**Kick-off: micro digital servo for small aircraft and classroom robots**

Our model-aircraft and teaching-kit customers need a micro digital servo, one that turns an output shaft to the angle a receiver commands. We plan 200,000 a year on our own lines.

**Performance at 6 V**
- Stall torque 0.078 N m, unloaded speed 750 degrees/s, travel 120 degrees.
- Regular work: a 0.26 kg pull on a 10 mm horn. Stalls are brief.
- Draw at most 0.6 A.
- 3.7 g without lead and plug.

**It must fit**
- Panel cut-out 20.4 x 8.6 mm, notched at the output end for the lead. Two 2.0 mm mounting holes 24.5 mm apart, with the output axis on their line, 6.3 mm from one.
- At most 15 mm below the mounting face and 28 mm high overall.
- Existing horns: 20 teeth, 3.85 mm over crests, 3.55 mm at roots, 2 mm engagement, 1.6 mm screw, arms 5 to 12 mm. Users push them on with up to 30 N.
- JR plug on a 150 mm lead; pulses of 1 to 2 ms every 20 ms.

**Use**
- IP42, and damp summer air.
- Pupils should see the works turning inside.
- A horn twisted past its travel must not ruin the position reading.
- Repairers must be able to open it and close it again.

**Cost**
Aim for USD 4 ex works, tested.

**Means**
We have presses, turning, milling, grinding, die casting, injection moulding with a precision tool room, plating, electronics assembly and test benches. Regular suppliers cover bearings, magnets, springs, motors, sensors, sintered parts, cable and fasteners. The shop's least housing wall is 1.0 mm moulded and 1.5 mm cast.

**Design reasoning**

Lengths are in mm. Heights count from the case's underside; x runs from the middle of the case toward the motor.

**What the horn asks of the inside**

1. **Load cases.** Stall is 78 N mm. That is 7.8 N on a 10 mm horn and 15.6 N on a 5 mm one. The working pull, 0.26 kg at 10 mm, is 0.026 N m, a third of stall. A horn being fitted adds a 30 N push down the shaft.

2. **Motor and ratio.** A 6 x 10 coreless motor turns 28,000 rpm free and, I estimate, 25,000 with the train. 25,000 x 6 / 750 gives 200:1. At an estimated 60 % efficiency, stall needs 0.078 / (200 x 0.6) = 0.65 mN m, and the motor has 0.8.

**Fitting 200:1 into a width of 8.2**

3. **Motor upright, sensor under the output.** A motor lying down would need a crown gear to turn the drive through a right angle. Upright, its 10 mm fits under a gear deck at 12.8, and every stage can be a plain spur pair. The sensor sits directly under the output, so it reads the horn's own shaft. A potentiometer does this for less than a magnet and sensing chip, which the cost aim favours.

4. **Five stages, overlapping.** Wheels stack alternately on two axes 4.65 apart, with 0.15 between overlapping wheels. A third axis carries gear A. Four stages lose: with the last at 2.4, the others need 4.4 each. Gear C's pinion would then have a pitch diameter of 1.73 on a 1.02 bore, with almost nothing under its teeth. The five pairs are 11:34, 8:34, 13:34, 11:27 and 8:19, which makes 200.3.

5. **Walls cut after moulding.** The cut-out fixes the body at about 8.2 wide. Walls of 1.0 would hold the wheels to 6.0 and raise tooth forces by a sixth. So the top cover is moulded at 1.0 and milled to about 0.5 round the gears. That gives a room 7.2 wide for wheels of 7.0.

**Plastic teeth at stall**

6. **Acetal gears.** Brass would add about 2 g (0.29 cm³ at 8.5 instead of 1.4 g/cm³), and moulded acetal is also the cheap choice. Module grows from 0.15 at the motor to 0.35 at the output. The last mesh carries 78 / 3.27 = 23.8 N. With a form factor of 0.41, its root stress is 23.8 / (2.8 x 0.35 x 0.41) = 59 MPa, against a yield of 72.

7. **Torque limit on the board.** The motor's full 0.8 mN m would give 96 N mm at the output and about 73 MPa in those teeth. The controller's firmware is therefore to read a shunt and hold the motor near 0.37 A. Final test trims this on each servo.

8. **Gear pins.** The last mesh pushes 26 N on the long 0.8 pin, 1.6 below its upper socket. Taken alone, that gives 26 x 1.6 x 5.1 / 6.7 / 0.050 = 630 MPa. Hence hardened 420 stainless, which yields above 1,000 MPa. Both pins lie captive between deck and cover.

**Carrying the horn without hurting the sensor**

9. **Nylon bush.** The output runs in a 4 x 7 x 2 PA6 bush. A ball bearing of that size costs more and, even half hollow, weighs 0.2 g. The bush also holds the stop track: a lug on the output gear stops 90 degrees either side of centre, inside the sensor's 110.

10. **Thrust past the sensor.** A push on the horn goes through the output gear and gear C into a pedestal on the deck. The potentiometer's rotor floats 0.15 each way and the output has 0.1 of end play, so a pull does not load it either.

11. **Sensor shaft.** It is also the output's lower journal. I estimate its bending stress at stall at about 390 MPa on a 10 mm horn and 500 on a 5 mm one, still to be tested. It is therefore bought in hard-drawn stainless.

**A case that shows its works and opens again**

12. **Three parts in tinted transparent ABS.** Polycarbonate would add 0.2 g. Welding would be quicker but would stop repairs, so four 1 x 15 screws clamp all three parts from below. Their coarse 0.45 pitch grips about 2 mm of thread in the top cover.

13. **Board and wires.** The 11 x 5.9 four-layer board slopes 10 degrees, which lifts the lead's pads toward the notch at the seam. Two wires run to the motor and three to the sensor. All are soldered, to save sockets, with a loop of slack so the board can be worked on outside the case. A rib in the notch squeezes the lead's cores by a fifth.

**Making**
- Case parts: injection moulded with 0.5 degree draft. Gear room, bush seat and motor seat are milled; screw holes in the two lower parts are drilled. Gates are trimmed close, since the cut-out leaves 0.3 in all past body and label.
- Gears, pinion, bush: precision inserts, teeth and centres to 0.02. Gear gates sit in wells 0.25 deep so no stub rubs.
- Pins: cut, hardened, ground.
- Board: reflowed in a panel. Label: die cut.
- Bought: motor, potentiometer, screws, inner wires, lead with plug.

**Assembly**
1. Press the pinion on the motor shaft. Wire motor and potentiometer on the bench.
2. Stand the pins in the deck. Push motor and potentiometer in from below; glue both.
3. Grease and stack gears B, A, C and D. Press on the centred output gear with an anvil under the sensor shaft.
4. Press the bush into the top cover and lower the cover over pins and spline.
5. Solder wires and lead to the board, lay it in the bottom cover and close.
6. Drive the screws until they just seat. Test, trim the current, apply the label.

For service, take off the horn, lift the label's lower edge, which bridges the lower seam, and undo the four screws. Both covers then come off; motor and potentiometer stay glued in.

**Check against the brief**
- Stall torque: 0.66 x 200.3 x 0.6 = 79 N mm. The full motor torque would cover an efficiency down to 49 %. The long pin bears on 1.02 of its upper socket in the ABS cover, with up to 20 / (0.8 x 1.02) = 25 MPa. With 0.5 less it would be 20 / (0.8 x 0.52) = 48 MPa, about ABS's yield, so the pin's cap rises to 1.1 below the turret's top. Efficiency, that socket and the sensor shaft's bending are to be tested.
- Speed: 749 degrees/s at the estimated 25,000 rpm, with no margin. To be tested; if it falls short, the ratio must drop, which takes more motor torque at stall.
- Travel: the stops leave 180 degrees. Holding it to 120 is the firmware's task, to be tested.
- Working load: 59 / 3 = 20 MPa in the teeth; motor about 0.12 A. That the teeth stand this in regular work isn't shown: their fatigue has to be worked out, and wear to be tested.
- Current: about 0.38 A at stall with the board, and 0.46 A without the limit. A reversal at full speed could draw more unless the limit acts in time. To be tested.
- Mass: 3.7 g counted with a bare board. Its components, solder and inner wires come on top, so the target is narrowly missed; by how much is to be weighed. Before release the servo must lose that excess, which the model that follows still has, or the buyer must accept it. Where to take it off has to be worked out, first in the middle case, at 0.64 g the heaviest moulding.
- Cut-out and holes: met. The body is 20.1 x 8.3 with label; holes and output are at the given positions.
- Height: met, 13.1 below the mounting face and 25.1 overall, both over the screw heads.
- Horns: spline met, standing 2.6 above the turret, with a 1.3 pilot hole 4.0 deep for the 1.6 screw. The 30 N push puts 12 MPa on the pedestal; deck flexing to be tested.
- Lead and plug: met by a bought JR plug on about 150 of lead, 40 of it drawn. Pulses: to be tested with the firmware, which is still to be written.
- IP42: to be tested. Lips back only parts of the upper seam, and only grease closes the shaft hole.
- Damp air: the nylon pinion is moulded under size to leave room for swelling. To be tested. The nylon bush swells too, and whether its 0.06 of play on the journal outlasts that has to be worked out.
- Visible works: the case is clear, but milling may haze the walls round the gears. To be tested.
- Opening and closing: possible with a screwdriver, once the label's edge is lifted. How often the formed threads stand it is to be tested.
- Forced horn: at stall torque the lug bears 36 MPa on its stop. Harder twists are to be tested.
- Cost: not costed. That must be done before release, with the milling and drilling for 200,000 a year. Plastic gears, nylon bush, potentiometer and soldered wires serve it.

Weak spots still open, the first two to be put to the buyer:
- A crash can strip the teeth.
- Lost motion at the horn is about 3 degrees by estimate.
- The caps over the gear pins are moulded thinner than the shop's 1.0: 0.65 round the sockets and 0.3 over the long pin's. Whether they fill is to be tested; the shop must then agree to them, or they must be thickened to 1.0.
- Only 0.2 of wall separates the gear room from two screw threads. First covers are checked for cracks there, and a fine-pitch screw must not be substituted.

design.py (build123d, millimetres) builds the pieces and their assembly, and ends with product, the parts list, where each made piece names the folder of its shop programs. Its other words: bodies: what moves as one, the first standing still; joins: how the copies of a body hold; joints: a tree, each at 0 in the pose drawn; couples: gears, screws, belts and cables; cables: drawn only; order: each copy with the way it comes from, and how far; show: about six seconds of the product at work; yearly: how many are made in a year; spec: the ratings, loads, sizes and flows of such a product; drives: what moves each axis; tools: tool points with their payload.

FILE: design.py
"""Digital micro servo, 3.7 g: coreless motor, five spur stages, potentiometer and controller in a three-part case."""
import math
from collections import namedtuple

from build123d import *


# Case, in transparent ABS. Heights count from its underside.
LENGTH, WIDTH, HEIGHT = 20.1, 8.2, 17.3
LOW_SEAM, HIGH_SEAM = 4.9, 12.8
WALL = 1.0  # the least wall that fills in the mould; only screw holes and the seats of gears and motor are cut thinner
THIN_WALL = 0.5  # round the gears
DRAFT, ROUND_DRAFT = 0.5, 0.6  # on flat and on round faces
CORNER_R, EDGE_R, INSIDE_R = 0.3, 0.2, 0.25
BASE_CORNER_R, BASE_EDGE_R = 0.8, 0.3
BOSS_R = 1.0
SLIP = 0.05  # play on each side of lips and keys
PLAY = 0.1  # room for a moulding's scatter

# Axes
OUTPUT_X = -5.95
MAIN_CENTRES, SECOND_CENTRES, MOTOR_CENTRES = 4.65, 4.2, 0.15 * (11 + 34) / 2
LONG_PIN_X = OUTPUT_X + MAIN_CENTRES
SHORT_PIN_X = LONG_PIN_X + SECOND_CENTRES
MOTOR_X = SHORT_PIN_X + MOTOR_CENTRES
TRAVEL, STOP_TRAVEL = 120, 180

# Top cover
EAR_SPAN, EAR_WIDTH, EAR_THICK, EAR_R, EAR_EDGE_R = 28.2, 8.0, 1.0, 4.4, 0.15
EAR_HOLE, EAR_PITCH, EAR_BLEND_R = 2.0, 24.5, 1.5
MARK_GRID, MARK_D, MARK_DEPTH = (22.0, 4.8), 1.0, 0.05  # ejector marks under the ears
TURRET_D, TURRET_TOP, TURRET_EDGE_R = 8.1, 22.2, 0.3
TURRET_HOLE = 4.4
WHEEL_ROOM, TURRET_BORE, SMALL_TURRET_BORE = WIDTH - 2 * THIN_WALL, 7.12, 3.7
SMALL_TURRET_D, SMALL_TURRET_TOP, FOOT_BLEND_R = 4.6, 20.0, 0.12
CAP_D, LONG_CAP_TOP, SHORT_CAP_TOP, CAP_EDGE_R = 2.1, 21.1, 18.2, 0.2
DIMPLE_AT, DIMPLE_D, DIMPLE_DEPTH = (1.8, 2.9), 1.6, 0.15
RIB_X, RIB_D, TOP_BOSS_R = 1.25, 1.1, 0.9
ROOM_CORNER_R = 0.8  # where ribs and bosses meet the walls
KEEPER_R, KEEPER_ARC = 1.6, 180  # half boss that keeps gear A down
SOCKET_RELIEF_D = 3.2  # carries gear D's room on to the short pin
KEY_FLAT, KEY_ANGLE, SEAT_CORNER_R = 3.1, 45, 1.6  # flat that keys the bush

# Middle case: its top is the gear deck
PINION_HOLE = 3.0
LONG_PAD_D, SHORT_PAD_D, THRUST_HIGH = 1.6, 1.2, 0.08
PEDESTAL_D = 2.1  # bears the sensor shaft, and takes the output's thrust through gear C
SLEEVE_LONG, SLEEVE_GRIP, SLEEVE_CORE_D, MOTOR_ROOM = 3.5, 3.0, 5.2, 6.1
POCKET_DEEP, PIN_BOSS_D = 1.4, 2.8
LIP_THICK, LIP_HIGH, LIP_LEAD, LIP_DRAFT = 0.5, 0.5, 0.15, 5
LIP_FROM, LIP_TO, END_LIP_LONG = 2.5, 7.3, 2.4
TONGUE_XS, TONGUE_LONG, TONGUE_THICK = (-6.0, 3.5), 2.0, 0.45
FINGER_X, FINGER_WIDE, FINGER_Y, FINGER_TIP_Y, FINGER_BEVEL = -1.6, 1.2, 1.9, 2.45, 0.8
PIP_Y, PIP_D, PIP_TIP_D, PIP_CRUSH = 2.75, 0.3, 0.1, 0.04  # a pip on each finger is crushed on the board

# Bottom cover
HEAD_NOTCH_R, HEAD_NOTCH_DEPTH = 0.95, 0.3
LEDGE_XS, LEDGE_WIDE, LEDGE_Y = (-6.8, FINGER_X, 2.4), 1.0, 2.6
REST_LONG, REST_WIDE = 1.2, 1.2  # block behind the motor, which is also the board's end stop
LEAD_NOTCH_WIDE, LEAD_NOTCH_DEEP = 2.3, 0.75
PINCH_WIDE, PINCH_HIGH = 0.3, 0.2  # rib that squeezes the lead by a fifth

# Case screws
SCREW_GRID = (18.0, 6.1)  # leaves 0.5 of wall beside each drilled hole
SCREW_D, SCREW_PITCH, SCREW_LONG, SCREW_THREAD = 1.0, 0.45, 15.0, 4.0  # a coarse, slim thread, which spares the thin bosses
SCREW_SHANK = 0.84
HEAD_D, HEAD_HIGH, HEAD_EDGE_R = 1.7, 0.6, 0.3
CROSS_SPAN, CROSS_WIDE, CROSS_DEEP = 1.0, 0.25, 0.4
SCREW_CLEAR = 1.05
SCREW_PILOT, PILOT_DEEP = 0.86, 3.0  # without draft and wider than the shank, so that the formed plastic has room
BASE_Z = HEAD_HIGH - HEAD_NOTCH_DEPTH  # the servo stands on its screw heads

# Gear train, 200 to 1: shifted involute teeth in homopolymer acetal, which yields at 72 MPa. Their roots bear 59 MPa at most at the stall torque,
# and each contact ratio stays at 1.1 or more with the bores' play taken up. Teeth, pins, thrust faces and bush run in plastic-safe silicone grease.
# Precision mould inserts hold teeth and centres to 0.02, bores to +0.01 and lengths to 0.03. Tooth counts
Teeth = namedtuple("Teeth", "module pressure_angle count shift tip root")
# The nylon motor pinion is moulded under size: its press fit and the air's damp swell it into mesh
MOTOR_PINION, A_WHEEL = Teeth(0.15, 20, 11, 0.4, 2.05, 1.38), Teeth(0.15, 20, 34, -0.56, 5.24, 4.58)
A_PINION, B_WHEEL = Teeth(0.2, 20, 8, 0.52, 2.16, 1.3), Teeth(0.2, 20, 34, -0.52, 7.0, 6.14)
B_PINION, C_WHEEL = Teeth(0.2, 25, 13, 0.1, 3.0, 2.2), Teeth(0.2, 25, 34, -0.34, 7.0, 6.2)
C_PINION, D_WHEEL = Teeth(0.25, 22.5, 11, 0, 3.26, 2.26), Teeth(0.25, 22.5, 27, -0.37, 6.9, 5.96)
D_PINION, OUTPUT_WHEEL = Teeth(0.35, 25, 8, 0.1, 3.54, 2.16), Teeth(0.35, 25, 19, -0.31, 7.0, 5.68)
BACKLASH = 0.015
A_FACE, B_FACE, C_FACE, D_FACE, PINION_LONG = 0.85, 0.8, 0.85, 1.6, 1.1
WHEEL_GAP = 0.15  # between wheels that overlap
FILM, END_PLAY = 0.02, 0.1  # under each gear, and over each stack of gears
BORE_PLAY, BORE_LEAD = 0.02, 0.05
GATE_R, A_GATE_R, OUTPUT_GATE_R = 2.2, 1.6, 2.35
GATE_WELL_D, GATE_WELL_DEEP = 0.9, 0.25  # sinks the gate's stub below the running face
B_Z = HIGH_SEAM + THRUST_HIGH + FILM
C_Z = B_Z + B_FACE + WHEEL_GAP
D_Z = C_Z + C_FACE + WHEEL_GAP
OUTPUT_Z = D_Z + D_FACE + WHEEL_GAP
A_LONG, B_LONG, C_LONG = C_Z + A_FACE - B_Z, D_Z - FILM - B_Z, OUTPUT_Z - FILM - C_Z
D_LONG = SMALL_TURRET_TOP - THIN_WALL - END_PLAY - D_Z
PINION_BORE, PINION_HUB_D, PINION_HUB_LONG = 0.76, 2.4, 0.8
PINION_Z = C_Z - WHEEL_GAP - PINION_HUB_LONG

# Gear pins
PIN_D, PIN_CHAMFER = 0.8, 0.08
PIN_SOCKET = 0.81  # the pins lie captive between deck and cover
LONG_PIN_Z, LONG_PIN_LONG = 11.0, 9.7  # its tip bears on 1.02 of the cover's socket
SHORT_PIN_Z, SHORT_PIN_LONG = 12.1, 5.5

# Output gear and its nylon bush, which has the sizes of an MR74 ball bearing
SPLINE_TEETH, SPLINE_D, SPLINE_ROOT, SPLINE_TOP, SPLINE_EDGE_R = 20, 3.85, 3.55, 24.8, 0.5
JOURNAL_D, JOURNAL_TOP = 4.0, 22.0
HORN_HOLE, HORN_HOLE_DEEP = 1.3, 4.0  # pilot for a 1.6 horn screw
SOCKET_DEEP, SOCKET_ROUND = 3.1, 1.8
CRUSH_R, CRUSH_PITCH, CRUSH = 0.12, 0.4, 0.05  # two ribs bite on the sensor shaft's flat
CORING_IN, CORING_OUT, CORING_DEEP = 2.6, 4.2, 1.8
LUG_R, LUG_ARC, LUG_HIGH, LUG_ANGLE = 2.8, 40, 1.25, 270
BUSH_D, BUSH_LONG, BUSH_PLAY, BUSH_GRIP, BUSH_LEAD = 7.0, 2.0, 0.06, 0.03, 0.15
GATE_FLAT = 2.9  # keeps the stub of the bush's gate off the turret's wall
BUSH_Z = TURRET_TOP - THIN_WALL - BUSH_LONG
OUTPUT_FACE = BUSH_Z - END_PLAY - OUTPUT_Z

# Coreless motor 0610
MOTOR_D, MOTOR_LONG, MOTOR_EDGE_R, MOTOR_GRIP = 6.0, 10.0, 0.4, 0.03
MOTOR_NOSE_D, MOTOR_NOSE_LONG = 2.2, 0.5
MOTOR_SHAFT_D, MOTOR_SHAFT_OUT, MOTOR_SHAFT_IN = 0.8, 4.1, 8.5
MOTOR_TAG_Y, MOTOR_TAG = 2.0, (0.8, 0.5, 0.6)
MOTOR_Z = HIGH_SEAM - WALL

# Potentiometer
POT_D, POT_LONG, POT_FLAT = 5.8, 2.2, 2.6
POT_SHAFT_D, POT_SHAFT_FLAT, POT_SHAFT_TOP, POT_SHAFT_GRIP = 1.0, 0.75, 19.4, 0.02
POT_FLAT_Z = OUTPUT_Z + 1.5  # the shaft is round where it bends; the output gear stands on gear C, clear of the flat's shoulder
POT_ROTOR_D, POT_ROTOR_THICK, POT_FLOAT = 4.4, 0.8, 0.15
POT_TAG_X, POT_TAG_PITCH, POT_TAG = 1.8, 1.4, (0.3, 0.7, 1.0)
POT_Z = HIGH_SEAM - WALL

# Control board: it slopes down from the lead toward the motor. Pads are in its own coordinates
BOARD_LONG, BOARD_WIDE, BOARD_THICK, BOARD_CORNER_R = 11.0, 5.9, 0.6, 0.6
BOARD_X, BOARD_Z, BOARD_SLOPE = -2.5, 2.3, 10
LEAD_PADS = [(-4.3, y) for y in (-1.0, 0, 1.0)]  # ground, supply, signal
POT_PADS = [(-1.25, y) for y in (-1.45, -0.65, 1.2)]  # ground, wiper, 3.3 V
MOTOR_PADS = [(4.45, y) for y in (-2.25, 2.25)]

# Label
LABEL_LONG, LABEL_HIGH, LABEL_THICK, LABEL_CORNER_R = 14.0, 8.4, 0.1, 0.2

# The lead is about 150 long; 40 of it are drawn, folded behind the case
# Wires and JR plug
CORE_D, WIRE_D, WIRE_BEND_R = 0.7, 0.45, 1.5
MOTOR_LOOP_XS, MOTOR_LOOP_Y, MOTOR_LOOP_TOP = (0.45, 3.25), 2.4, 7.0
LEAD_BEND_R, PLUG_AT = 2.4, (2.3, 6.3)
PLUG_LONG, PLUG_WIDE, PLUG_HIGH, PLUG_BEVEL, PLUG_PITCH = 14.0, 7.8, 2.6, 0.6, 2.54
CONTACT_SIDE, CONTACT_LONG, HEADER_PIN = 1.7, 11.0, 0.64
LATCH_WINDOW = (2.5, 1.4)

UP = (Align.CENTER, Align.CENTER, Align.MIN)
DOWN = (Align.CENTER, Align.CENTER, Align.MAX)
INNER_Y = WIDTH / 2 - WALL


def polar(r, degrees):
    return r * math.cos(math.radians(degrees)), r * math.sin(math.radians(degrees))


def drafted(d, deep):
    """Both radii and the length of a cored hole that narrows from d."""
    return d / 2, d / 2 - deep * math.tan(math.radians(ROUND_DRAFT)), deep


def core(outline, deep):
    """The room that a drafted core leaves, from its outline on z = 0 upward."""
    with BuildPart() as room:
        extrude(outline, amount=deep, dir=(0, 0, 1))
        draft(room.faces().filter_by(Plane.XY, reverse=True), Plane.XY, DRAFT)
    return room.part


def top_edges(part):
    return part.faces().filter_by(Plane.XY).sort_by(Axis.Z)[-1].outer_wire().edges()


def bottom_edges(part):
    return part.faces().filter_by(Plane.XY).sort_by(Axis.Z)[0].outer_wire().edges()


def rims(part, d, z):
    """The round edges of that diameter at that height."""
    return part.edges().filter_by(GeomType.CIRCLE).filter_by(lambda e: abs(2 * e.radius - d) < 0.005 and abs(e.arc_center.Z - z) < 0.005)


def sector(inner, outer, middle, arc):
    """A piece of a ring, centred on the angle middle."""
    with BuildSketch() as ring:
        with BuildLine():
            arcs = [CenterArc((0, 0), r, middle - arc / 2, arc) for r in (inner, outer)]
            for end in (0, 1):
                Line(arcs[0] @ end, arcs[1] @ end)
        make_face()
    return ring.sketch


def flatted(d, flat, angle=0, corner_r=0):
    """A circle with a flat that far from its centre, toward the given angle."""
    with BuildSketch() as outline:
        Circle(d / 2)
        with Locations(polar(flat, angle)):
            Rectangle(d, d, rotation=angle, align=(Align.MIN, Align.CENTER), mode=Mode.SUBTRACT)
        if corner_r:
            fillet(outline.vertices().filter_by(lambda v: abs(Vector(v).dot(Vector(polar(1, angle))) - flat) < 0.001), corner_r)
    return outline.sketch


def toothed(teeth, tooth_at=None, gap_at=None):
    """The outline of a spur gear with a tooth, or else a gap, at the given angle."""
    alpha, step = math.radians(teeth.pressure_angle), 360 / teeth.count
    pitch, tip = teeth.module * teeth.count / 2, teeth.tip / 2
    base, root = pitch * math.cos(alpha), teeth.root / 2
    foot = max(root + 0.35 * teeth.module, base)
    thick = teeth.module * (math.pi / 2 + 2 * teeth.shift * math.tan(alpha)) - BACKLASH / 2

    def half(r):
        roll = math.acos(min(base / r, 1))
        return math.degrees(thick / (2 * pitch) + math.tan(alpha) - alpha - math.tan(roll) + roll)

    flank = [foot + (tip - foot) * (k / 4) ** 1.5 for k in range(5)]
    with BuildSketch() as outline:
        with BuildLine():
            for k in range(teeth.count):
                at = k * step + (tooth_at if gap_at is None else gap_at + step / 2)
                Spline(*[polar(r, at - half(r)) for r in flank])
                ThreePointArc(polar(tip, at - half(tip)), polar(tip, at), polar(tip, at + half(tip)))
                Spline(*[polar(r, at + half(r)) for r in reversed(flank)])
                ThreePointArc(polar(foot, at + half(foot)), polar(root, at + step / 2), polar(foot, at + step - half(foot)))
        make_face()
    return outline.sketch


def lower_room():
    """The inside of the case at the lower seam: between two screw bosses at the output's end, and round at the motor's."""
    end = LENGTH / 2 - WALL
    with BuildSketch() as room:
        with Locations((-INNER_Y / 2, 0)):
            Rectangle(2 * end - INNER_Y, 2 * INNER_Y)
        with Locations((end - INNER_Y, 0)):
            Circle(INNER_Y)
        with GridLocations(*SCREW_GRID, 2, 2):
            Circle(BOSS_R, mode=Mode.SUBTRACT)
        fillet(room.vertices().filter_by(lambda v: v.X < 0), INSIDE_R)
    return room.sketch


def gear_room(wall):
    """The inside of the top cover at the seam: round about the output, with a half-round rib on each long wall and a boss in each far corner."""
    half = WIDTH / 2 - wall
    with BuildSketch() as room:
        with Locations((OUTPUT_X, 0)):
            Circle(half)
            Rectangle(LENGTH / 2 - wall - OUTPUT_X, 2 * half, align=(Align.MIN, Align.CENTER))
        for way in (-1, 1):
            with Locations((SCREW_GRID[0] / 2, way * SCREW_GRID[1] / 2)):
                Circle(TOP_BOSS_R + wall - THIN_WALL, mode=Mode.SUBTRACT)
            with Locations((RIB_X, way * (WHEEL_ROOM / 2 - SLIP))):
                Circle(RIB_D / 2 + wall - THIN_WALL, mode=Mode.SUBTRACT)
        fillet(room.vertices().filter_by(lambda v: v.X > 0), ROOM_CORNER_R)
    return room.sketch


def bush_seat():
    return flatted(BUSH_D - BUSH_GRIP, KEY_FLAT, KEY_ANGLE, SEAT_CORNER_R)


def board_plane(above=0.0, origin_z=0.0):
    """The plane so far above the board's underside, for a piece whose origin lies at origin_z."""
    return Plane(Location((BOARD_X, 0, BOARD_Z - origin_z), (0, BOARD_SLOPE, 0))).offset(above)


# Depths in the top cover, from its seam
BETWEEN_X = (OUTPUT_X + LONG_PIN_X) / 2
CEILING, WHEEL_CEILING = HEIGHT - WALL - HIGH_SEAM, HEIGHT - THIN_WALL - HIGH_SEAM
PINION_CEILING, BUSH_FLOOR = SMALL_TURRET_TOP - THIN_WALL - HIGH_SEAM, BUSH_Z - HIGH_SEAM


def top_cover_moulding():
    roof, turret_top, small_top = HEIGHT - HIGH_SEAM, TURRET_TOP - HIGH_SEAM, SMALL_TURRET_TOP - HIGH_SEAM
    ceiling, keeper_foot, room = CEILING, B_Z + A_LONG + END_PLAY - HIGH_SEAM, core(gear_room(WALL), CEILING)
    with BuildPart() as cover:
        with BuildSketch():
            RectangleRounded(LENGTH, WIDTH, CORNER_R)
        extrude(amount=roof, taper=DRAFT)
        fillet(top_edges(cover), EDGE_R)
        # mounting ears
        with BuildPart():
            with BuildSketch() as outline:
                SlotOverall(EAR_SPAN, 2 * EAR_R)
                Rectangle(EAR_SPAN + 1, EAR_WIDTH, mode=Mode.INTERSECT)
                fillet(outline.vertices().filter_by(lambda v: abs(v.Y) > EAR_WIDTH / 4), EAR_BLEND_R)
            ears = extrude(amount=EAR_THICK)
            fillet(top_edges(ears), EAR_EDGE_R)
            with GridLocations(EAR_PITCH, 0, 2, 1):
                Hole(EAR_HOLE / 2)
            with GridLocations(*MARK_GRID, 2, 2):
                Cylinder(MARK_D / 2, MARK_DEPTH, align=UP, mode=Mode.SUBTRACT)
        # turrets over the output gear and its pinion
        with BuildPart():
            with BuildSketch(Plane.XY.offset(roof - EDGE_R)):
                with Locations((OUTPUT_X, 0)):
                    Circle(TURRET_D / 2)
            turret = extrude(amount=turret_top - roof + EDGE_R, taper=ROUND_DRAFT)
            fillet(top_edges(turret), TURRET_EDGE_R)
        with BuildPart():
            with BuildSketch(Plane.XY.offset(ceiling)):
                with Locations((BETWEEN_X, 0)):
                    SlotCenterToCenter(MAIN_CENTRES, SMALL_TURRET_D)
            small_turret = extrude(amount=small_top - ceiling, taper=ROUND_DRAFT)
            fillet(top_edges(small_turret), TURRET_EDGE_R)
        # caps over the gear pins
        for x, top in ((LONG_PIN_X, LONG_CAP_TOP), (SHORT_PIN_X, SHORT_CAP_TOP)):
            with BuildPart():
                with Locations((x, 0, ceiling)):
                    cap = Cylinder(CAP_D / 2, top - HIGH_SEAM - ceiling, align=UP)
                fillet(top_edges(cap), CAP_EDGE_R)
        feet = cover.edges().filter_by_position(Axis.Z, roof - SLIP, roof + SLIP).filter_by_position(Axis.X, BETWEEN_X, MOTOR_X)
        fillet(feet.filter_by_position(Axis.Y, -SMALL_TURRET_D / 2, SMALL_TURRET_D / 2), FOOT_BLEND_R)
        with Locations((*DIMPLE_AT, roof)):
            Cone(DIMPLE_D / 2 - 2 * DIMPLE_DEPTH, DIMPLE_D / 2, DIMPLE_DEPTH, align=DOWN, mode=Mode.SUBTRACT)
        # gear room and turrets, cored to an even wall
        add(room, mode=Mode.SUBTRACT)
        with BuildSketch(Plane.XY.offset(ceiling)):
            with Locations((BETWEEN_X, 0)):
                SlotCenterToCenter(MAIN_CENTRES, SMALL_TURRET_D - 2 * WALL - PLAY)
        extrude(amount=small_top - WALL - ceiling, mode=Mode.SUBTRACT)
        with Locations((OUTPUT_X, 0, ceiling)):
            Cone(*drafted(TURRET_D - 2 * WALL - PLAY, turret_top - WALL - ceiling), align=UP, mode=Mode.SUBTRACT)
            Hole(TURRET_HOLE / 2)
        # sockets for the pins' tips, each with a lead-in
        for x, mouth, bore, tip in ((LONG_PIN_X, small_top - WALL, PINION_CEILING, LONG_PIN_Z + LONG_PIN_LONG), (SHORT_PIN_X, ceiling, WHEEL_CEILING, SHORT_PIN_Z + SHORT_PIN_LONG)):
            with Locations((x, 0, mouth)):
                Cylinder(PIN_SOCKET / 2, tip + PLAY - HIGH_SEAM - mouth, align=UP, mode=Mode.SUBTRACT)
                Cone(PIN_SOCKET / 2 + LIP_LEAD, PIN_SOCKET / 2, bore + PLAY - mouth, align=UP, mode=Mode.SUBTRACT)
        with BuildSketch(Plane.XY.offset(keeper_foot)):
            with Locations((SHORT_PIN_X, 0)):
                add(sector(PIN_SOCKET / 2 + LIP_LEAD, KEEPER_R, 0, KEEPER_ARC))
        extrude(amount=ceiling - keeper_foot)
        # pilot holes for the screws, countersunk one pitch deep
        with GridLocations(*SCREW_GRID, 2, 2):
            Cylinder(SCREW_PILOT / 2, PILOT_DEEP, align=UP, mode=Mode.SUBTRACT)
            Cone(SCREW_D / 2 + SLIP, SCREW_SHANK / 2, SCREW_PITCH, align=UP, mode=Mode.SUBTRACT)
    return cover.part


def make_top_cover():
    moulding, room, seat = top_cover_moulding(), gear_room(THIN_WALL), bush_seat()
    with BuildPart() as cover:
        add(moulding)
        # the walls round the gears, milled to size
        with BuildSketch():
            add(room)
            with Locations((SHORT_PIN_X, 0)):
                Circle(KEEPER_R + PLAY, mode=Mode.SUBTRACT)
        extrude(amount=CEILING, mode=Mode.SUBTRACT)
        with BuildSketch():
            with Locations((BETWEEN_X, 0)):
                SlotCenterToCenter(MAIN_CENTRES, WHEEL_ROOM)
            with Locations((SHORT_PIN_X - (SOCKET_RELIEF_D + SLIP) / 2, 0)):
                Circle(SOCKET_RELIEF_D / 2)
        extrude(amount=WHEEL_CEILING, mode=Mode.SUBTRACT)
        with BuildSketch():
            with Locations((BETWEEN_X, 0)):
                SlotCenterToCenter(MAIN_CENTRES, SMALL_TURRET_BORE)
        extrude(amount=PINION_CEILING, mode=Mode.SUBTRACT)
        with Locations((OUTPUT_X, 0, 0)):
            Cylinder(TURRET_BORE / 2, BUSH_FLOOR, align=UP, mode=Mode.SUBTRACT)
        # bush seat with its key flat
        with BuildSketch(Plane.XY.offset(BUSH_FLOOR)):
            with Locations((OUTPUT_X, 0)):
                add(seat)
        extrude(amount=BUSH_LONG, mode=Mode.SUBTRACT)
    return cover.part


def middle_case_moulding():
    deck = HIGH_SEAM - LOW_SEAM
    ceiling, end, side = deck - WALL, LENGTH / 2 - WALL / 2, WIDTH / 2 - WALL / 2
    with BuildSketch() as outline:
        add(lower_room())
        with Locations((FINGER_X, -INNER_Y), (FINGER_X, INNER_Y)):
            Rectangle(FINGER_WIDE, 2 * (INNER_Y - FINGER_Y), mode=Mode.SUBTRACT)
    room, lip_r = core(outline.sketch, ceiling), WHEEL_ROOM / 2 - SLIP
    with BuildPart() as case:
        with BuildSketch():
            RectangleRounded(LENGTH, WIDTH, CORNER_R)
        extrude(amount=deck, taper=DRAFT)
        # room under the deck, with ribs that carry the fingers
        add(room, mode=Mode.SUBTRACT)
        # motor sleeve
        nose = MOTOR_X - MOTOR_D / 2 - WALL
        flat = (MOTOR_D / 2 + WALL) * math.tan(math.radians(22.5))
        with BuildSketch(Plane.XY.offset(ceiling)):
            Polygon((nose, -flat), (nose + side - flat, -side), (end, -side), (end, side), (nose + side - flat, side), (nose, flat), align=None)
        extrude(amount=SLEEVE_LONG, dir=(0, 0, -1), taper=DRAFT)
        with Locations((MOTOR_X, 0, ceiling - SLEEVE_LONG)):
            Cone(*drafted(SLEEVE_CORE_D, SLEEVE_LONG), align=UP, mode=Mode.SUBTRACT)
            Hole(PINION_HOLE / 2)
        # potentiometer pocket, whose wall joins the fingers' ribs, and the boss of the long pin
        with BuildSketch(Plane.XY.offset(ceiling)):
            with Locations((-end, 0)):
                Rectangle(end + FINGER_X - FINGER_WIDE / 2, 2 * side, align=(Align.MIN, Align.CENTER))
            with Locations((LONG_PIN_X, 0)):
                Circle(PIN_BOSS_D / 2)
            with Locations((OUTPUT_X, 0)):
                add(flatted(POT_D + PLAY, POT_FLAT + SLIP), mode=Mode.SUBTRACT)
        extrude(amount=POCKET_DEEP, dir=(0, 0, -1))
        # pedestal under gear C, whose bore is the output's lower bearing
        with Locations((OUTPUT_X, 0, deck)):
            Cylinder(PEDESTAL_D / 2, C_Z - FILM - HIGH_SEAM, align=UP)
            Hole((POT_SHAFT_D + BORE_PLAY) / 2)
        with Locations((OUTPUT_X, 0, ceiling)):
            Cone(POT_SHAFT_D / 2 + LIP_LEAD, POT_SHAFT_D / 2, LIP_LEAD, align=UP, mode=Mode.SUBTRACT)
        # thrust pads and seats of the gear pins
        for x, pad_d, foot in ((LONG_PIN_X, LONG_PAD_D, LONG_PIN_Z), (SHORT_PIN_X, SHORT_PAD_D, SHORT_PIN_Z)):
            with Locations((x, 0, deck + THRUST_HIGH)):
                Cylinder(pad_d / 2, THRUST_HIGH, align=DOWN)
                Cylinder(PIN_SOCKET / 2, HIGH_SEAM + THRUST_HIGH - foot, align=DOWN, mode=Mode.SUBTRACT)
                Cone(PIN_SOCKET / 2, PIN_SOCKET / 2 + SLIP, THRUST_HIGH, align=DOWN, mode=Mode.SUBTRACT)
        # lips that locate the top cover: a half ring about the output, and one along each wall at the motor's end
        with BuildSketch(Plane.YZ.offset(OUTPUT_X)):
            with Locations((lip_r, deck)):
                Trapezoid(LIP_THICK, LIP_HIGH, 90 - LIP_DRAFT, align=(Align.MAX, Align.MIN))
        revolve(axis=Axis((OUTPUT_X, 0, 0), (0, 0, 1)), revolution_arc=180)
        with BuildSketch(Plane.XY.offset(deck)):
            with Locations(((LIP_FROM + LIP_TO) / 2, 0)):
                with GridLocations(0, 2 * lip_r - LIP_THICK, 1, 2):
                    Rectangle(LIP_TO - LIP_FROM, LIP_THICK)
            with Locations((LENGTH / 2 - THIN_WALL - SLIP, 0)):
                Rectangle(LIP_THICK, END_LIP_LONG, align=(Align.MAX, Align.CENTER))
        extrude(amount=LIP_HIGH, dir=(0, 0, 1), taper=LIP_DRAFT)
        # tongues that locate the bottom cover
        with BuildSketch():
            with Locations(*[(x, way * (INNER_Y + TONGUE_THICK / 2)) for x in TONGUE_XS for way in (-1, 1)]):
                Rectangle(TONGUE_LONG, TONGUE_THICK)
        extrude(amount=LIP_HIGH, dir=(0, 0, -1), taper=LIP_DRAFT)
        # fingers that pinch the board on its ledges, bevelled to clear its parts
        tip = board_plane(BOARD_THICK + PLAY, LOW_SEAM).from_local_coords((FINGER_X - BOARD_X, 0, 0)).Z
        with BuildPart():
            with BuildSketch():
                with Locations(*[(FINGER_X, way * (FINGER_Y + INNER_Y - SLIP) / 2) for way in (-1, 1)]):
                    Rectangle(FINGER_WIDE, INNER_Y - SLIP - FINGER_Y)
            extrude(amount=LOW_SEAM, dir=(0, 0, -1), taper=DRAFT)
            split(bisect_by=board_plane(BOARD_THICK + PLAY, LOW_SEAM), keep=Keep.TOP)
            with BuildSketch(Plane.YZ.offset(FINGER_X)):
                Polygon((-FINGER_TIP_Y, tip - 2 * PLAY), (FINGER_TIP_Y, tip - 2 * PLAY), (FINGER_Y, tip + FINGER_BEVEL), (-FINGER_Y, tip + FINGER_BEVEL), align=None)
            extrude(amount=FINGER_WIDE, both=True, mode=Mode.SUBTRACT)
        with Locations(board_plane(BOARD_THICK + PLAY, LOW_SEAM)):
            with Locations(*[(FINGER_X - BOARD_X - PLAY, way * PIP_Y) for way in (-1, 1)]):
                Cone(PIP_TIP_D / 2, PIP_D / 2, PLAY + PIP_CRUSH, align=DOWN)
    return case.part


def make_middle_case():
    moulding, motor_face = middle_case_moulding(), MOTOR_Z - LOW_SEAM
    with BuildPart() as case:
        add(moulding)
        # the motor's press seat and the screw holes, cut in one set-up
        with Locations((MOTOR_X, 0, 0)):
            Cylinder(MOTOR_ROOM / 2, motor_face - SLEEVE_GRIP, align=UP, mode=Mode.SUBTRACT)
            Cylinder((MOTOR_D - MOTOR_GRIP) / 2, motor_face, align=UP, mode=Mode.SUBTRACT)
        with GridLocations(*SCREW_GRID, 2, 2):
            Hole(SCREW_CLEAR / 2)
    return case.part


MOTOR_REST_Z = MOTOR_Z - MOTOR_LONG - PLAY


def bottom_cover_moulding():
    board_end = board_plane().from_local_coords((BOARD_LONG / 2, 0, BOARD_THICK)).X + PLAY
    hollow = core(lower_room(), LOW_SEAM - WALL)
    with BuildPart() as cover:
        with BuildSketch(Plane.XY.offset(LOW_SEAM)):
            RectangleRounded(LENGTH, WIDTH, BASE_CORNER_R)
        extrude(amount=LOW_SEAM, dir=(0, 0, -1), taper=DRAFT)
        fillet(bottom_edges(cover), BASE_EDGE_R)
        with BuildPart(mode=Mode.SUBTRACT) as room:
            with Locations(Location((0, 0, LOW_SEAM), (180, 0, 0))):
                add(hollow)
            fillet(bottom_edges(room), EDGE_R)
        # ledges for the board, which the long walls guide
        with BuildPart():
            with BuildSketch(Plane.XY.offset(WALL)):
                with Locations(*[(x, way * INNER_Y) for x in LEDGE_XS for way in (-1, 1)]):
                    Rectangle(LEDGE_WIDE, 2 * (INNER_Y - LEDGE_Y))
            extrude(amount=LOW_SEAM, taper=DRAFT)
            split(bisect_by=board_plane(), keep=Keep.BOTTOM)
        with Locations((board_end, 0, WALL)):
            Box(REST_LONG, REST_WIDE, MOTOR_REST_Z - WALL, align=(Align.MIN, Align.CENTER, Align.MIN))
        # rebates for the middle case's tongues
        with Locations(*[(x, 0, LOW_SEAM) for x in TONGUE_XS]):
            Box(TONGUE_LONG + 2 * SLIP, 2 * (INNER_Y + TONGUE_THICK + SLIP), LIP_HIGH + PLAY, align=DOWN, mode=Mode.SUBTRACT)
        # notch for the lead, with the rib that relieves its strain
        with Locations((-LENGTH / 2, 0, LOW_SEAM)):
            Box(3 * WALL, LEAD_NOTCH_WIDE, LEAD_NOTCH_DEEP, align=DOWN, mode=Mode.SUBTRACT)
        with Locations(((WALL - LENGTH) / 2, 0, LOW_SEAM - LEAD_NOTCH_DEEP)):
            Box(PINCH_WIDE, LEAD_NOTCH_WIDE, PINCH_HIGH, align=UP)
        # a notch in each corner for the screw's head
        with BuildSketch():
            with GridLocations(SCREW_GRID[0] + 2 * HEAD_NOTCH_R, SCREW_GRID[1] + 2 * HEAD_NOTCH_R, 2, 2):
                RectangleRounded(4 * HEAD_NOTCH_R, 4 * HEAD_NOTCH_R, HEAD_NOTCH_R)
        extrude(amount=HEAD_NOTCH_DEPTH, mode=Mode.SUBTRACT)
    return cover.part


def make_bottom_cover():
    moulding = bottom_cover_moulding()
    with BuildPart() as cover:
        add(moulding)
        # room for the motor's rear end and the screw holes, cut in one set-up
        with Locations((MOTOR_X, 0, MOTOR_REST_Z)):
            Cylinder(MOTOR_ROOM / 2, LOW_SEAM, align=UP, mode=Mode.SUBTRACT)
        with GridLocations(*SCREW_GRID, 2, 2):
            Hole(SCREW_CLEAR / 2)
    return cover.part


def gate_well():
    """The recess round a pin gate, as a cutter that stands on z = 0."""
    with BuildPart() as well:
        Cone(GATE_WELL_D / 2 + SLIP, GATE_WELL_D / 2 - SLIP, GATE_WELL_DEEP, align=UP)
    return well.part


def compound_gear(lower, lower_long, upper, long, axle, gate=Location((0, GATE_R, 0))):
    """Two sets of teeth, one on the other, on a bore that runs on the axle."""
    well = gate_well()
    with BuildPart() as gear:
        extrude(lower, amount=lower_long, dir=(0, 0, 1))
        extrude(Plane.XY.offset(lower_long) * upper, amount=long - lower_long, dir=(0, 0, 1))
        Hole((axle + BORE_PLAY) / 2)
        chamfer(rims(gear, axle + BORE_PLAY, 0), BORE_LEAD)
        with Locations(gate):
            add(well, mode=Mode.SUBTRACT)
    return gear.part


def make_gear_a():
    on_top = Location((0, A_GATE_R, A_LONG), (180, 0, 0))
    return compound_gear(toothed(A_PINION, tooth_at=180), A_LONG - A_FACE, toothed(A_WHEEL, gap_at=0), A_LONG, PIN_D, on_top)


def make_gear_b():
    return compound_gear(toothed(B_WHEEL, gap_at=0), B_FACE, toothed(B_PINION, tooth_at=180), B_LONG, PIN_D)


def make_gear_c():
    return compound_gear(toothed(C_WHEEL, gap_at=0), C_FACE, toothed(C_PINION, tooth_at=0), C_LONG, POT_SHAFT_D)


def make_gear_d():
    return compound_gear(toothed(D_WHEEL, gap_at=180), D_FACE, toothed(D_PINION, tooth_at=180), D_LONG, PIN_D)


def make_motor_pinion():
    with BuildPart() as pinion:
        Cylinder(PINION_HUB_D / 2, PINION_HUB_LONG, align=UP)
        extrude(Plane.XY.offset(PINION_HUB_LONG) * toothed(MOTOR_PINION, tooth_at=180), amount=PINION_LONG, dir=(0, 0, 1))
        Hole(PINION_BORE / 2)
        chamfer(rims(pinion, PINION_BORE, 0), BORE_LEAD)
    return pinion.part


def make_output_gear():
    journal, tip, flat = JOURNAL_TOP - OUTPUT_Z, SPLINE_TOP - OUTPUT_Z, POT_SHAFT_FLAT - POT_SHAFT_D / 2
    step, flank, well = 180 / SPLINE_TEETH, (SPLINE_D + SPLINE_ROOT) / 4, gate_well()
    with BuildPart() as gear:
        extrude(toothed(OUTPUT_WHEEL, gap_at=0), amount=OUTPUT_FACE, dir=(0, 0, 1))
        Cylinder(JOURNAL_D / 2, journal, align=UP)
        # 20-tooth horn spline
        with BuildPart():
            with BuildSketch(Plane.XY.offset(journal)):
                with BuildLine():
                    for k in range(2 * SPLINE_TEETH):  # round crests and round roots in turn
                        crest = SPLINE_ROOT if k % 2 else SPLINE_D
                        ThreePointArc(polar(flank, (k - 0.5) * step), polar(crest / 2, k * step), polar(flank, (k + 0.5) * step))
                make_face()
            extrude(amount=tip - journal)
            with BuildPart(mode=Mode.INTERSECT) as rounded_tip:
                Cylinder(JOURNAL_D / 2, tip, align=UP)
                fillet(top_edges(rounded_tip), SPLINE_EDGE_R)
        with Locations((0, 0, tip)):
            Hole(HORN_HOLE / 2, HORN_HOLE_DEEP)
        chamfer(rims(gear, HORN_HOLE, tip), BUSH_LEAD)
        # stop lug, coring, gate well and the flatted socket for the sensor shaft
        with BuildSketch(Plane.XY.offset(OUTPUT_FACE)):
            add(sector(JOURNAL_D / 4, LUG_R, LUG_ANGLE, LUG_ARC))
        extrude(amount=LUG_HIGH)
        with BuildSketch():
            Circle(CORING_OUT / 2)
            Circle(CORING_IN / 2, mode=Mode.SUBTRACT)
        extrude(amount=CORING_DEEP, mode=Mode.SUBTRACT)
        with Locations((-OUTPUT_GATE_R + PLAY, 0, 0)):
            add(well, mode=Mode.SUBTRACT)
        with BuildSketch():
            add(flatted(POT_SHAFT_D - POT_SHAFT_GRIP, flat + SLIP))
            with Locations((flat - CRUSH + CRUSH_R, 0)):
                with GridLocations(0, CRUSH_PITCH, 1, 2):
                    Circle(CRUSH_R, mode=Mode.SUBTRACT)
        extrude(amount=SOCKET_DEEP, mode=Mode.SUBTRACT)
        Cylinder((POT_SHAFT_D - POT_SHAFT_GRIP) / 2, SOCKET_ROUND, align=UP, mode=Mode.SUBTRACT)
        Cone(POT_SHAFT_D / 2 + BORE_LEAD, POT_SHAFT_D / 2 - BORE_LEAD, 2 * BORE_LEAD, align=UP, mode=Mode.SUBTRACT)
    return gear.part


def make_output_bush():
    outline = flatted(BUSH_D, KEY_FLAT, KEY_ANGLE, SEAT_CORNER_R + PLAY)
    with BuildPart() as bush:
        extrude(outline, amount=BUSH_LONG, dir=(0, 0, 1))
        split(bisect_by=Plane.ZX.offset(GATE_FLAT), keep=Keep.BOTTOM)
        chamfer(top_edges(bush), BUSH_LEAD)
        Hole((JOURNAL_D + BUSH_PLAY) / 2)
        chamfer(rims(bush, JOURNAL_D + BUSH_PLAY, 0), BUSH_LEAD)
        # the track of the output's lug, whose ends are the stops
        with BuildSketch():
            add(sector(JOURNAL_D / 4, LUG_R + PLAY, LUG_ANGLE, STOP_TRAVEL + LUG_ARC))
        extrude(amount=LUG_HIGH + PLAY, mode=Mode.SUBTRACT)
    return bush.part


def gear_pin(long):
    with BuildPart() as pin:
        Cylinder(PIN_D / 2, long, align=UP)
        chamfer(pin.edges().filter_by(GeomType.CIRCLE), PIN_CHAMFER)
    return pin.part


def make_long_pin():
    return gear_pin(LONG_PIN_LONG)


def make_short_pin():
    return gear_pin(SHORT_PIN_LONG)


def make_case_screw():
    with BuildPart() as screw:
        Cylinder(HEAD_D / 2, HEAD_HIGH, align=UP)
        fillet(top_edges(screw), HEAD_EDGE_R)
        Cylinder(SCREW_SHANK / 2, SCREW_LONG, align=DOWN)
        with Locations((0, 0, -SCREW_LONG)):
            Cylinder(SCREW_D / 2, SCREW_THREAD, align=UP)
        chamfer(bottom_edges(screw), PIN_CHAMFER)
        with BuildSketch(Plane.XY.offset(HEAD_HIGH)):
            Rectangle(CROSS_SPAN, CROSS_WIDE)
            Rectangle(CROSS_WIDE, CROSS_SPAN)
        extrude(amount=-CROSS_DEEP, mode=Mode.SUBTRACT)
    return screw.part


def make_motor_can():
    with BuildPart() as can:
        Cylinder(MOTOR_D / 2, MOTOR_LONG, align=DOWN)
        fillet(top_edges(can), MOTOR_EDGE_R)
        Cylinder(MOTOR_NOSE_D / 2, MOTOR_NOSE_LONG, align=UP)
        with Locations((0, -MOTOR_TAG_Y, -MOTOR_LONG), (0, MOTOR_TAG_Y, -MOTOR_LONG)):
            Box(*MOTOR_TAG, align=DOWN)
        with Locations((0, 0, MOTOR_NOSE_LONG)):
            Hole((MOTOR_SHAFT_D + BORE_PLAY) / 2, MOTOR_NOSE_LONG + MOTOR_SHAFT_IN + SLIP)
    return can.part


def make_motor_shaft():
    with BuildPart() as shaft:
        with Locations((0, 0, MOTOR_SHAFT_OUT)):
            Cylinder(MOTOR_SHAFT_D / 2, MOTOR_SHAFT_OUT + MOTOR_SHAFT_IN, align=DOWN)
        chamfer(top_edges(shaft), PIN_CHAMFER)
    return shaft.part


def make_potentiometer_body():
    with BuildPart() as body:
        extrude(flatted(POT_D, POT_FLAT), amount=POT_LONG, dir=(0, 0, -1))
        chamfer(top_edges(body), BUSH_LEAD)
        with Locations(*[(POT_TAG_X, k * POT_TAG_PITCH, -POT_LONG) for k in (-1, 0, 1)]):
            Box(*POT_TAG, align=DOWN)
        with Locations((0, 0, -POT_LONG / 2)):
            Cylinder(POT_ROTOR_D / 2 + SLIP, POT_ROTOR_THICK + 2 * POT_FLOAT, mode=Mode.SUBTRACT)
        Hole((POT_SHAFT_D + SLIP) / 2)
    return body.part


def make_potentiometer_shaft():
    with BuildPart() as shaft:
        with Locations((0, 0, -POT_LONG)):
            Cylinder(POT_SHAFT_D / 2, POT_LONG + POT_SHAFT_TOP - POT_Z, align=UP)
        with Locations((POT_SHAFT_FLAT - POT_SHAFT_D / 2, 0, POT_FLAT_Z - POT_Z)):
            Box(POT_SHAFT_D, POT_SHAFT_D, 2 * SOCKET_DEEP, align=(Align.MIN, Align.CENTER, Align.MIN), mode=Mode.SUBTRACT)
        chamfer(top_edges(shaft), PIN_CHAMFER)
        with Locations((0, 0, -POT_LONG / 2)):
            Cylinder(POT_ROTOR_D / 2, POT_ROTOR_THICK)  # wiper carrier
    return shaft.part


def make_control_board():
    with BuildPart() as board:
        with BuildSketch():
            RectangleRounded(BOARD_LONG, BOARD_WIDE, BOARD_CORNER_R)
        extrude(amount=BOARD_THICK)
    return board.part


def make_label():
    with BuildPart() as label:
        with BuildSketch():
            RectangleRounded(LABEL_LONG, LABEL_HIGH, LABEL_CORNER_R)
        extrude(amount=LABEL_THICK)
    return label.part


def make_plug_housing():
    """JR pattern: three sockets for square header pins at 2.54, keyed by two bevels. The lead enters at x = 0."""
    with BuildPart() as plug:
        Box(PLUG_LONG, PLUG_WIDE, PLUG_HIGH, align=(Align.MIN, Align.CENTER, Align.CENTER))
        chamfer(plug.edges().filter_by(Axis.X).group_by(Axis.Z)[0], PLUG_BEVEL)
        with GridLocations(0, PLUG_PITCH, 1, 3):
            Box(2 * (PLUG_LONG - 1), CONTACT_SIDE, CONTACT_SIDE, mode=Mode.SUBTRACT)
            Box(2 * PLUG_LONG, HEADER_PIN + 0.3, HEADER_PIN + 0.3, mode=Mode.SUBTRACT)
        with Locations((PLUG_LONG * 0.6, 0, 0)):
            with GridLocations(0, PLUG_PITCH, 1, 3):
                Box(*LATCH_WINDOW, PLUG_HIGH, align=UP, mode=Mode.SUBTRACT)
    return plug.part


def make_plug_contact():
    with BuildPart() as contact:
        Box(CONTACT_LONG, CONTACT_SIDE, CONTACT_SIDE, align=(Align.MAX, Align.CENTER, Align.CENTER))
        Box(CONTACT_LONG * 1.2, HEADER_PIN, HEADER_PIN, mode=Mode.SUBTRACT)
    return contact.part


def on_axis(x, z):
    return Location((x, 0, BASE_Z + z))


def point(x, y, z):
    return [x, y, BASE_Z + z]


def pad(at, d=WIRE_D):
    """Where a wire's end lies on a pad of the board."""
    return list(board_plane(BOARD_THICK + d / 2, -BASE_Z).from_local_coords((*at, 0)))


LEAD_Z = BASE_Z + LOW_SEAM - LEAD_NOTCH_DEEP / 2
PLUG_PLACE = Location((*PLUG_AT, PLUG_WIDE / 2), (90, 180, 0))


def lead_core(k):
    """One core of the lead, k from -1 to 1 across the ribbon: from its pad through the notch, behind the case and round into the plug."""
    end, aside, rise = -LENGTH / 2, k * CORE_D, PLUG_WIDE / 2 + k * CORE_D
    plug_x, plug_y = PLUG_AT
    far = plug_y + 2 * LEAD_BEND_R
    return [["case", pad(LEAD_PADS[k + 1], CORE_D), [-1, 0, 0.35]],
            ["case", [end + WALL, aside, LEAD_Z], [-1, 0, 0]],
            ["case", [end, aside, LEAD_Z], [-1, 0, 0]],
            ["case", [end - LEAD_BEND_R, aside + LEAD_BEND_R, LEAD_Z + (k - 1) * CORE_D], [0, 1, 0]],
            ["case", [end - LEAD_BEND_R, far - LEAD_BEND_R, rise], [0, 1, 0]],
            ["case", [end, far, rise], [1, 0, 0]],
            ["case", [plug_x + 1, far, rise], [1, 0, 0]],
            ["case", [plug_x + 1 + LEAD_BEND_R, far - LEAD_BEND_R, PLUG_WIDE / 2 + k * PLUG_PITCH * 0.75], [0, -1, k * 0.3]],
            ["case", [plug_x + 0.5, plug_y, PLUG_WIDE / 2 + k * PLUG_PITCH], [-1, 0, 0]],
            ["case", [plug_x - PLUG_LONG + 1 + CONTACT_LONG, plug_y, PLUG_WIDE / 2 + k * PLUG_PITCH], [-1, 0, 0]]]


def pot_wire(k):
    """With a loop of slack, so that the board can be soldered and changed outside the case."""
    y, tag_x, tag_z = k * POT_TAG_PITCH, OUTPUT_X + POT_TAG_X, POT_Z - POT_LONG - POT_TAG[2]
    high = tag_z - WIRE_BEND_R
    return [["case", pad(POT_PADS[k + 1]), [0.9, 0, 0.4]],
            ["case", point(0, y, high - 2 * WIRE_BEND_R), [1, 0, 0]],
            ["case", point(WIRE_BEND_R, y, high - WIRE_BEND_R), [0, 0, 1]],
            ["case", point(0, y, high), [-1, 0, 0]],
            ["case", point(tag_x + WIRE_BEND_R, y, high), [-1, 0, 0]],
            ["case", point(tag_x, y, tag_z), [0, 0, 1]]]


def motor_wire(k):
    """With a like loop over the board, then down beside the can and under it to the tag."""
    way, (back, front), low = 2 * k - 1, MOTOR_LOOP_XS, MOTOR_Z - MOTOR_LONG - MOTOR_TAG[2] * 0.7
    y, r = way * MOTOR_LOOP_Y, (front - back) / 2
    return [["case", pad(MOTOR_PADS[k]), [-0.6, 0, 0.8]],
            ["case", point(back, y, MOTOR_LOOP_TOP - r), [0, 0, 1]],
            ["case", point(back + r, y, MOTOR_LOOP_TOP), [1, 0, 0]],
            ["case", point(front, y, MOTOR_LOOP_TOP - r), [0, 0, -1]],
            ["case", point(front, y, low + WIRE_BEND_R), [0, 0, -1]],
            ["case", point(front + WIRE_BEND_R, y, low), [1, -way * 0.1, 0]],
            ["case", point(MOTOR_X, way * (MOTOR_TAG_Y + (MOTOR_TAG[1] + WIRE_D) / 2 - PLAY), low), [1, -way * 0.1, 0]]]

if __name__ == "__main__":
    screw, contact = make_case_screw(), make_plug_contact()
    label_place = Location((0, -WIDTH / 2, BASE_Z + LOW_SEAM), (90 - DRAFT, 0, 0)) * Location((0, HIGH_SEAM - LOW_SEAM - LABEL_HIGH / 2, 0))
    assembly = Compound(children=[
        on_axis(0, LOW_SEAM) * make_middle_case(),  # Middle case-1
        on_axis(0, HIGH_SEAM) * make_top_cover(),  # Top cover-1
        on_axis(0, 0) * make_bottom_cover(),  # Bottom cover-1
        *[on_axis(0, HEAD_NOTCH_DEPTH) * place * Rot(180, 0, 0) * screw for place in GridLocations(*SCREW_GRID, 2, 2)],  # Case screw
        on_axis(LONG_PIN_X, LONG_PIN_Z) * make_long_pin(),  # Long gear pin-1
        on_axis(SHORT_PIN_X, SHORT_PIN_Z) * make_short_pin(),  # Short gear pin-1
        on_axis(MOTOR_X, MOTOR_Z) * make_motor_can(),  # Motor can-1
        on_axis(MOTOR_X, MOTOR_Z) * make_motor_shaft(),  # Motor shaft-1
        on_axis(MOTOR_X, PINION_Z) * make_motor_pinion(),  # Motor pinion-1
        on_axis(SHORT_PIN_X, B_Z) * make_gear_a(),  # Gear A-1
        on_axis(LONG_PIN_X, B_Z) * make_gear_b(),  # Gear B-1
        on_axis(OUTPUT_X, C_Z) * make_gear_c(),  # Gear C-1
        on_axis(LONG_PIN_X, D_Z) * make_gear_d(),  # Gear D-1
        on_axis(OUTPUT_X, OUTPUT_Z) * make_output_gear(),  # Output gear-1
        on_axis(OUTPUT_X, BUSH_Z) * make_output_bush(),  # Output bush-1
        on_axis(OUTPUT_X, POT_Z) * make_potentiometer_body(),  # Potentiometer body-1
        on_axis(OUTPUT_X, POT_Z) * make_potentiometer_shaft(),  # Potentiometer shaft-1
        Location(board_plane(0, -BASE_Z)) * make_control_board(),  # Control board-1
        label_place * make_label(),  # Label-1
        PLUG_PLACE * make_plug_housing(),  # Plug housing-1
        *[PLUG_PLACE * Location((PLUG_LONG - 1, k * PLUG_PITCH, 0)) * contact for k in (-1, 0, 1)],  # Plug contact
    ])

TINT = "clear #1e3a8a"  # the transparent grade of ABS, tinted
SCREW = f"thread-forming pan head screw for plastics 1 x 15, pitch {SCREW_PITCH}, 30 deg thread, cross recess"
MOTOR = "coreless motor 6 x 10, shaft 0.8, 6 V, 28000 rpm, stall 0.45 A and 0.8 mN m"
POTENTIOMETER = "servo potentiometer 5.8 mm, 5k linear, 220 deg, hard-drawn stainless D shaft 1.0"
PLUG = "JR servo connector plug, 6 V 3 A, 3 crimped sockets at 2.54 mm"
STALL_TORQUE = 0.078  # 0.8 kgf cm at 6 V
UPWARD, DOWNWARD = [0, 0, 1], [0, 0, -1]


def hinge(name, x, z, **more):
    return {"name": name, "type": "hinge", "on": "case", "moves": name, "at": point(x, 0, z), "axis": UPWARD, **more}


product = {
    "name": "Digital micro servo, 3.7 g",
    "yearly": 200000,
    "pieces": {
        "Middle case": {"folder": "middle_case", "material": "ABS", "finish": TINT},
        "Top cover": {"folder": "top_cover", "material": "ABS", "finish": TINT},
        "Bottom cover": {"folder": "bottom_cover", "material": "ABS", "finish": TINT},
        "Case screw": {"bought": SCREW, "material": "steel, nickel plated", "finish": "nickel", "grams": 0.08,
                       "threads": [{"male": True, "d": SCREW_D, "pitch": -SCREW_PITCH, "from": [0, 0, SCREW_THREAD - SCREW_LONG], "to": [0, 0, -SCREW_LONG]}]},
        "Long gear pin": {"folder": "long_pin", "material": "stainless steel 420", "finish": "steel"},
        "Short gear pin": {"folder": "short_pin", "material": "stainless steel 420", "finish": "steel"},
        "Motor can": {"bought": MOTOR, "material": "steel, nickel plated", "finish": "nickel", "grams": 1.1},
        "Motor shaft": {"bought": MOTOR, "material": "stainless steel", "finish": "steel", "grams": 0.06},
        "Motor pinion": {"folder": "motor_pinion", "material": "PA6", "finish": "white plastic"},
        "Gear A": {"folder": "gear_a", "material": "acetal (POM)", "finish": "white plastic"},
        "Gear B": {"folder": "gear_b", "material": "acetal (POM)", "finish": "white plastic"},
        "Gear C": {"folder": "gear_c", "material": "acetal (POM)", "finish": "white plastic"},
        "Gear D": {"folder": "gear_d", "material": "acetal (POM)", "finish": "white plastic"},
        "Output gear": {"folder": "output_gear", "material": "acetal (POM)", "finish": "white plastic"},
        "Output bush": {"folder": "output_bush", "material": "PA6", "finish": "white plastic"},
        "Potentiometer body": {"bought": POTENTIOMETER, "material": "PBT, carbon track", "finish": "black plastic", "grams": 0.12},
        "Potentiometer shaft": {"bought": POTENTIOMETER, "material": "stainless steel", "finish": "steel", "grams": 0.1},
        "Control board": {"folder": "control_board", "material": "FR4", "finish": "dark green plastic"},
        "Label": {"folder": "label", "material": "PET", "finish": "black plastic"},
        "Plug housing": {"bought": PLUG, "material": "PBT", "finish": "black plastic", "grams": 0.22},
        "Plug contact": {"bought": PLUG, "material": "brass, gold plated", "finish": "brass", "grams": 0.05},
    },
    "bodies": {
        "case": ["Middle case-1"],
        "output": ["Output gear-1", "Potentiometer shaft-1"],
        "gear D": ["Gear D-1"],
        "gear C": ["Gear C-1"],
        "gear B": ["Gear B-1"],
        "gear A": ["Gear A-1"],
        "rotor": ["Motor shaft-1", "Motor pinion-1"],
    },
    "joins": [
        ["Motor can-1", "Middle case-1", "press"],
        ["Motor can-1", "Middle case-1", "glue"],  # a spot in the sleeve's mouth
        ["Potentiometer body-1", "Middle case-1", "glue"],  # it holds the body only: the pedestal takes the output's thrust
        ["Output bush-1", "Top cover-1", "press"],
        ["Motor pinion-1", "Motor shaft-1", "press"],
        ["Output gear-1", "Potentiometer shaft-1", "press"],
        ["Label-1", "Middle case-1", "glue"],  # self-adhesive
    ],
    "joints": [
        hinge("output", OUTPUT_X, BUSH_Z, range=[-TRAVEL / 2, TRAVEL / 2]),  # the controller's range; the lug stops a forced horn at 90 each way
        hinge("gear D", LONG_PIN_X, D_Z),
        hinge("gear C", OUTPUT_X, C_Z),  # it idles on the potentiometer's shaft, which turns with the output
        hinge("gear B", LONG_PIN_X, B_Z),
        hinge("gear A", SHORT_PIN_X, B_Z),
        hinge("rotor", MOTOR_X, MOTOR_Z),
    ],
    "couples": [
        {"follows": "gear D", "drive": "output", "ratio": -OUTPUT_WHEEL.count / D_PINION.count, "between": ["Gear D-1", "Output gear-1"]},
        {"follows": "gear C", "drive": "gear D", "ratio": -D_WHEEL.count / C_PINION.count, "between": ["Gear C-1", "Gear D-1"]},
        {"follows": "gear B", "drive": "gear C", "ratio": -C_WHEEL.count / B_PINION.count, "between": ["Gear B-1", "Gear C-1"]},
        {"follows": "gear A", "drive": "gear B", "ratio": -B_WHEEL.count / A_PINION.count, "between": ["Gear A-1", "Gear B-1"]},
        {"follows": "rotor", "drive": "gear A", "ratio": -A_WHEEL.count / MOTOR_PINION.count, "between": ["Motor pinion-1", "Gear A-1"]},
    ],
    # The current limit of 0.37 A leaves the motor 0.66 mN m, which the greased train (60 % efficient) turns into that stall torque.
    "drives": [{"joint": "output", "by": ["Motor can-1", "Motor shaft-1"], "rated": 0.026, "peak": STALL_TORQUE, "speed": 750, "brake": False}],
    # The load is a pull of 0.26 kg across a 10 mm horn, which the user fits; it is stated at the spline
    "tools": [{"on": "Output gear-1", "at": point(OUTPUT_X, 0, SPLINE_TOP), "payload_kg": 0.26}],
    # Rail 6 V, 0.6 A at most: from the receiver through the plug (3 A) and the lead's red and brown cores to J1.
    # Rail 3.3 V, 10 mA: from the board's MCP1703, for the EFM8BB10 controller and the potentiometer.
    # Command: pulses of 1 to 2 ms on the orange core, through R1 to the controller.
    # Motor: MOSFET H-bridge Q1 to Q4, by the red and blue wires from J3.
    # Torque limit: the bridge returns through the shunt R6; the controller reads it and cuts the duty at about 0.37 A.
    # The final test trims that limit for each servo, so that a blocked horn stalls at 0.078 N m and the teeth survive.
    # Potentiometer: the controller's analogue input, by the black, white and red wires from J2.
    # The controller is programmed at TP1 and TP2; its firmware is no part of this design.
    # There is no brake and no stop button: pulling the plug stops the drive.
    "cables": [
        *[{"d": CORE_D, "finish": f"{colour} plastic", "through": lead_core(k)} for k, colour in zip((-1, 0, 1), ("brown", "red", "orange"))],
        *[{"d": WIRE_D, "finish": f"{colour} plastic", "through": pot_wire(k)} for k, colour in zip((-1, 0, 1), ("black", "white", "red"))],
        *[{"d": WIRE_D, "finish": f"{colour} plastic", "through": motor_wire(k)} for k, colour in enumerate(("red", "blue"))],
    ],
    # Motor and potentiometer get their wires on the bench, before they go into the case.
    "order": [
        {"put": ["Middle case-1"]},
        {"put": ["Long gear pin-1", "Short gear pin-1"], "from": UPWARD, "travel": 10},
        {"group": "motor", "steps": [{"put": ["Motor can-1", "Motor shaft-1"]}, {"put": ["Motor pinion-1"], "from": UPWARD, "travel": 5}]},
        {"put": ["@motor"], "from": DOWNWARD, "travel": 18},
        {"put": ["Potentiometer body-1", "Potentiometer shaft-1"], "from": DOWNWARD, "travel": 22},
        # each gear is greased in its bore and on its teeth as it goes on
        {"put": ["Gear B-1"], "from": UPWARD, "travel": 10},
        {"put": ["Gear A-1"], "from": UPWARD, "travel": 10},
        {"put": ["Gear C-1"], "from": UPWARD, "travel": 10},
        {"put": ["Gear D-1"], "from": UPWARD, "travel": 10},
        {"put": ["Output gear-1"], "from": UPWARD, "travel": 10},  # down onto gear C, with an anvil under the sensor shaft
        {"group": "cover", "steps": [{"put": ["Top cover-1"]}, {"put": ["Output bush-1"], "from": DOWNWARD, "travel": 12}]},
        {"put": ["@cover"], "from": UPWARD, "travel": 15},
        # the plug comes crimped to the lead; lead and wires are soldered to the board while it lies beside the case
        {"put": ["Plug housing-1", "Plug contact-1", "Plug contact-2", "Plug contact-3"], "from": UPWARD, "travel": 30},
        # the board is laid in its seat in the open cover and the lead in its notch; the wires fold into the case as it closes
        {"group": "base", "steps": [{"put": ["Bottom cover-1"]}, {"put": ["Control board-1"], "from": UPWARD, "travel": 6}]},
        {"put": ["@base"], "from": DOWNWARD, "travel": 8},
        {"put": [f"Case screw-{k}" for k in (1, 2, 3, 4)], "from": DOWNWARD, "travel": 18},
        {"put": ["Label-1"], "from": [0, -1, 0], "travel": 5},
    ],
    "show": [
        {"move": {"output": TRAVEL / 2}, "seconds": 1.2},
        {"move": {"output": -TRAVEL / 2}, "seconds": 2.4},
        {"move": {"output": TRAVEL / 4}, "seconds": 1.6},
        {"move": {"output": 0}, "seconds": 0.8},
    ],
    "spec": {
        "grams": 3.7, "size": [EAR_SPAN, None, BASE_Z + SPLINE_TOP], "volts": 6, "watts": 3.6, "ip": 42,
        "mates": [["Top cover-1", f"holes {EAR_PITCH}"]],
        "loads": [{"joint": "output", "newton_metres": STALL_TORQUE}],
    },
}
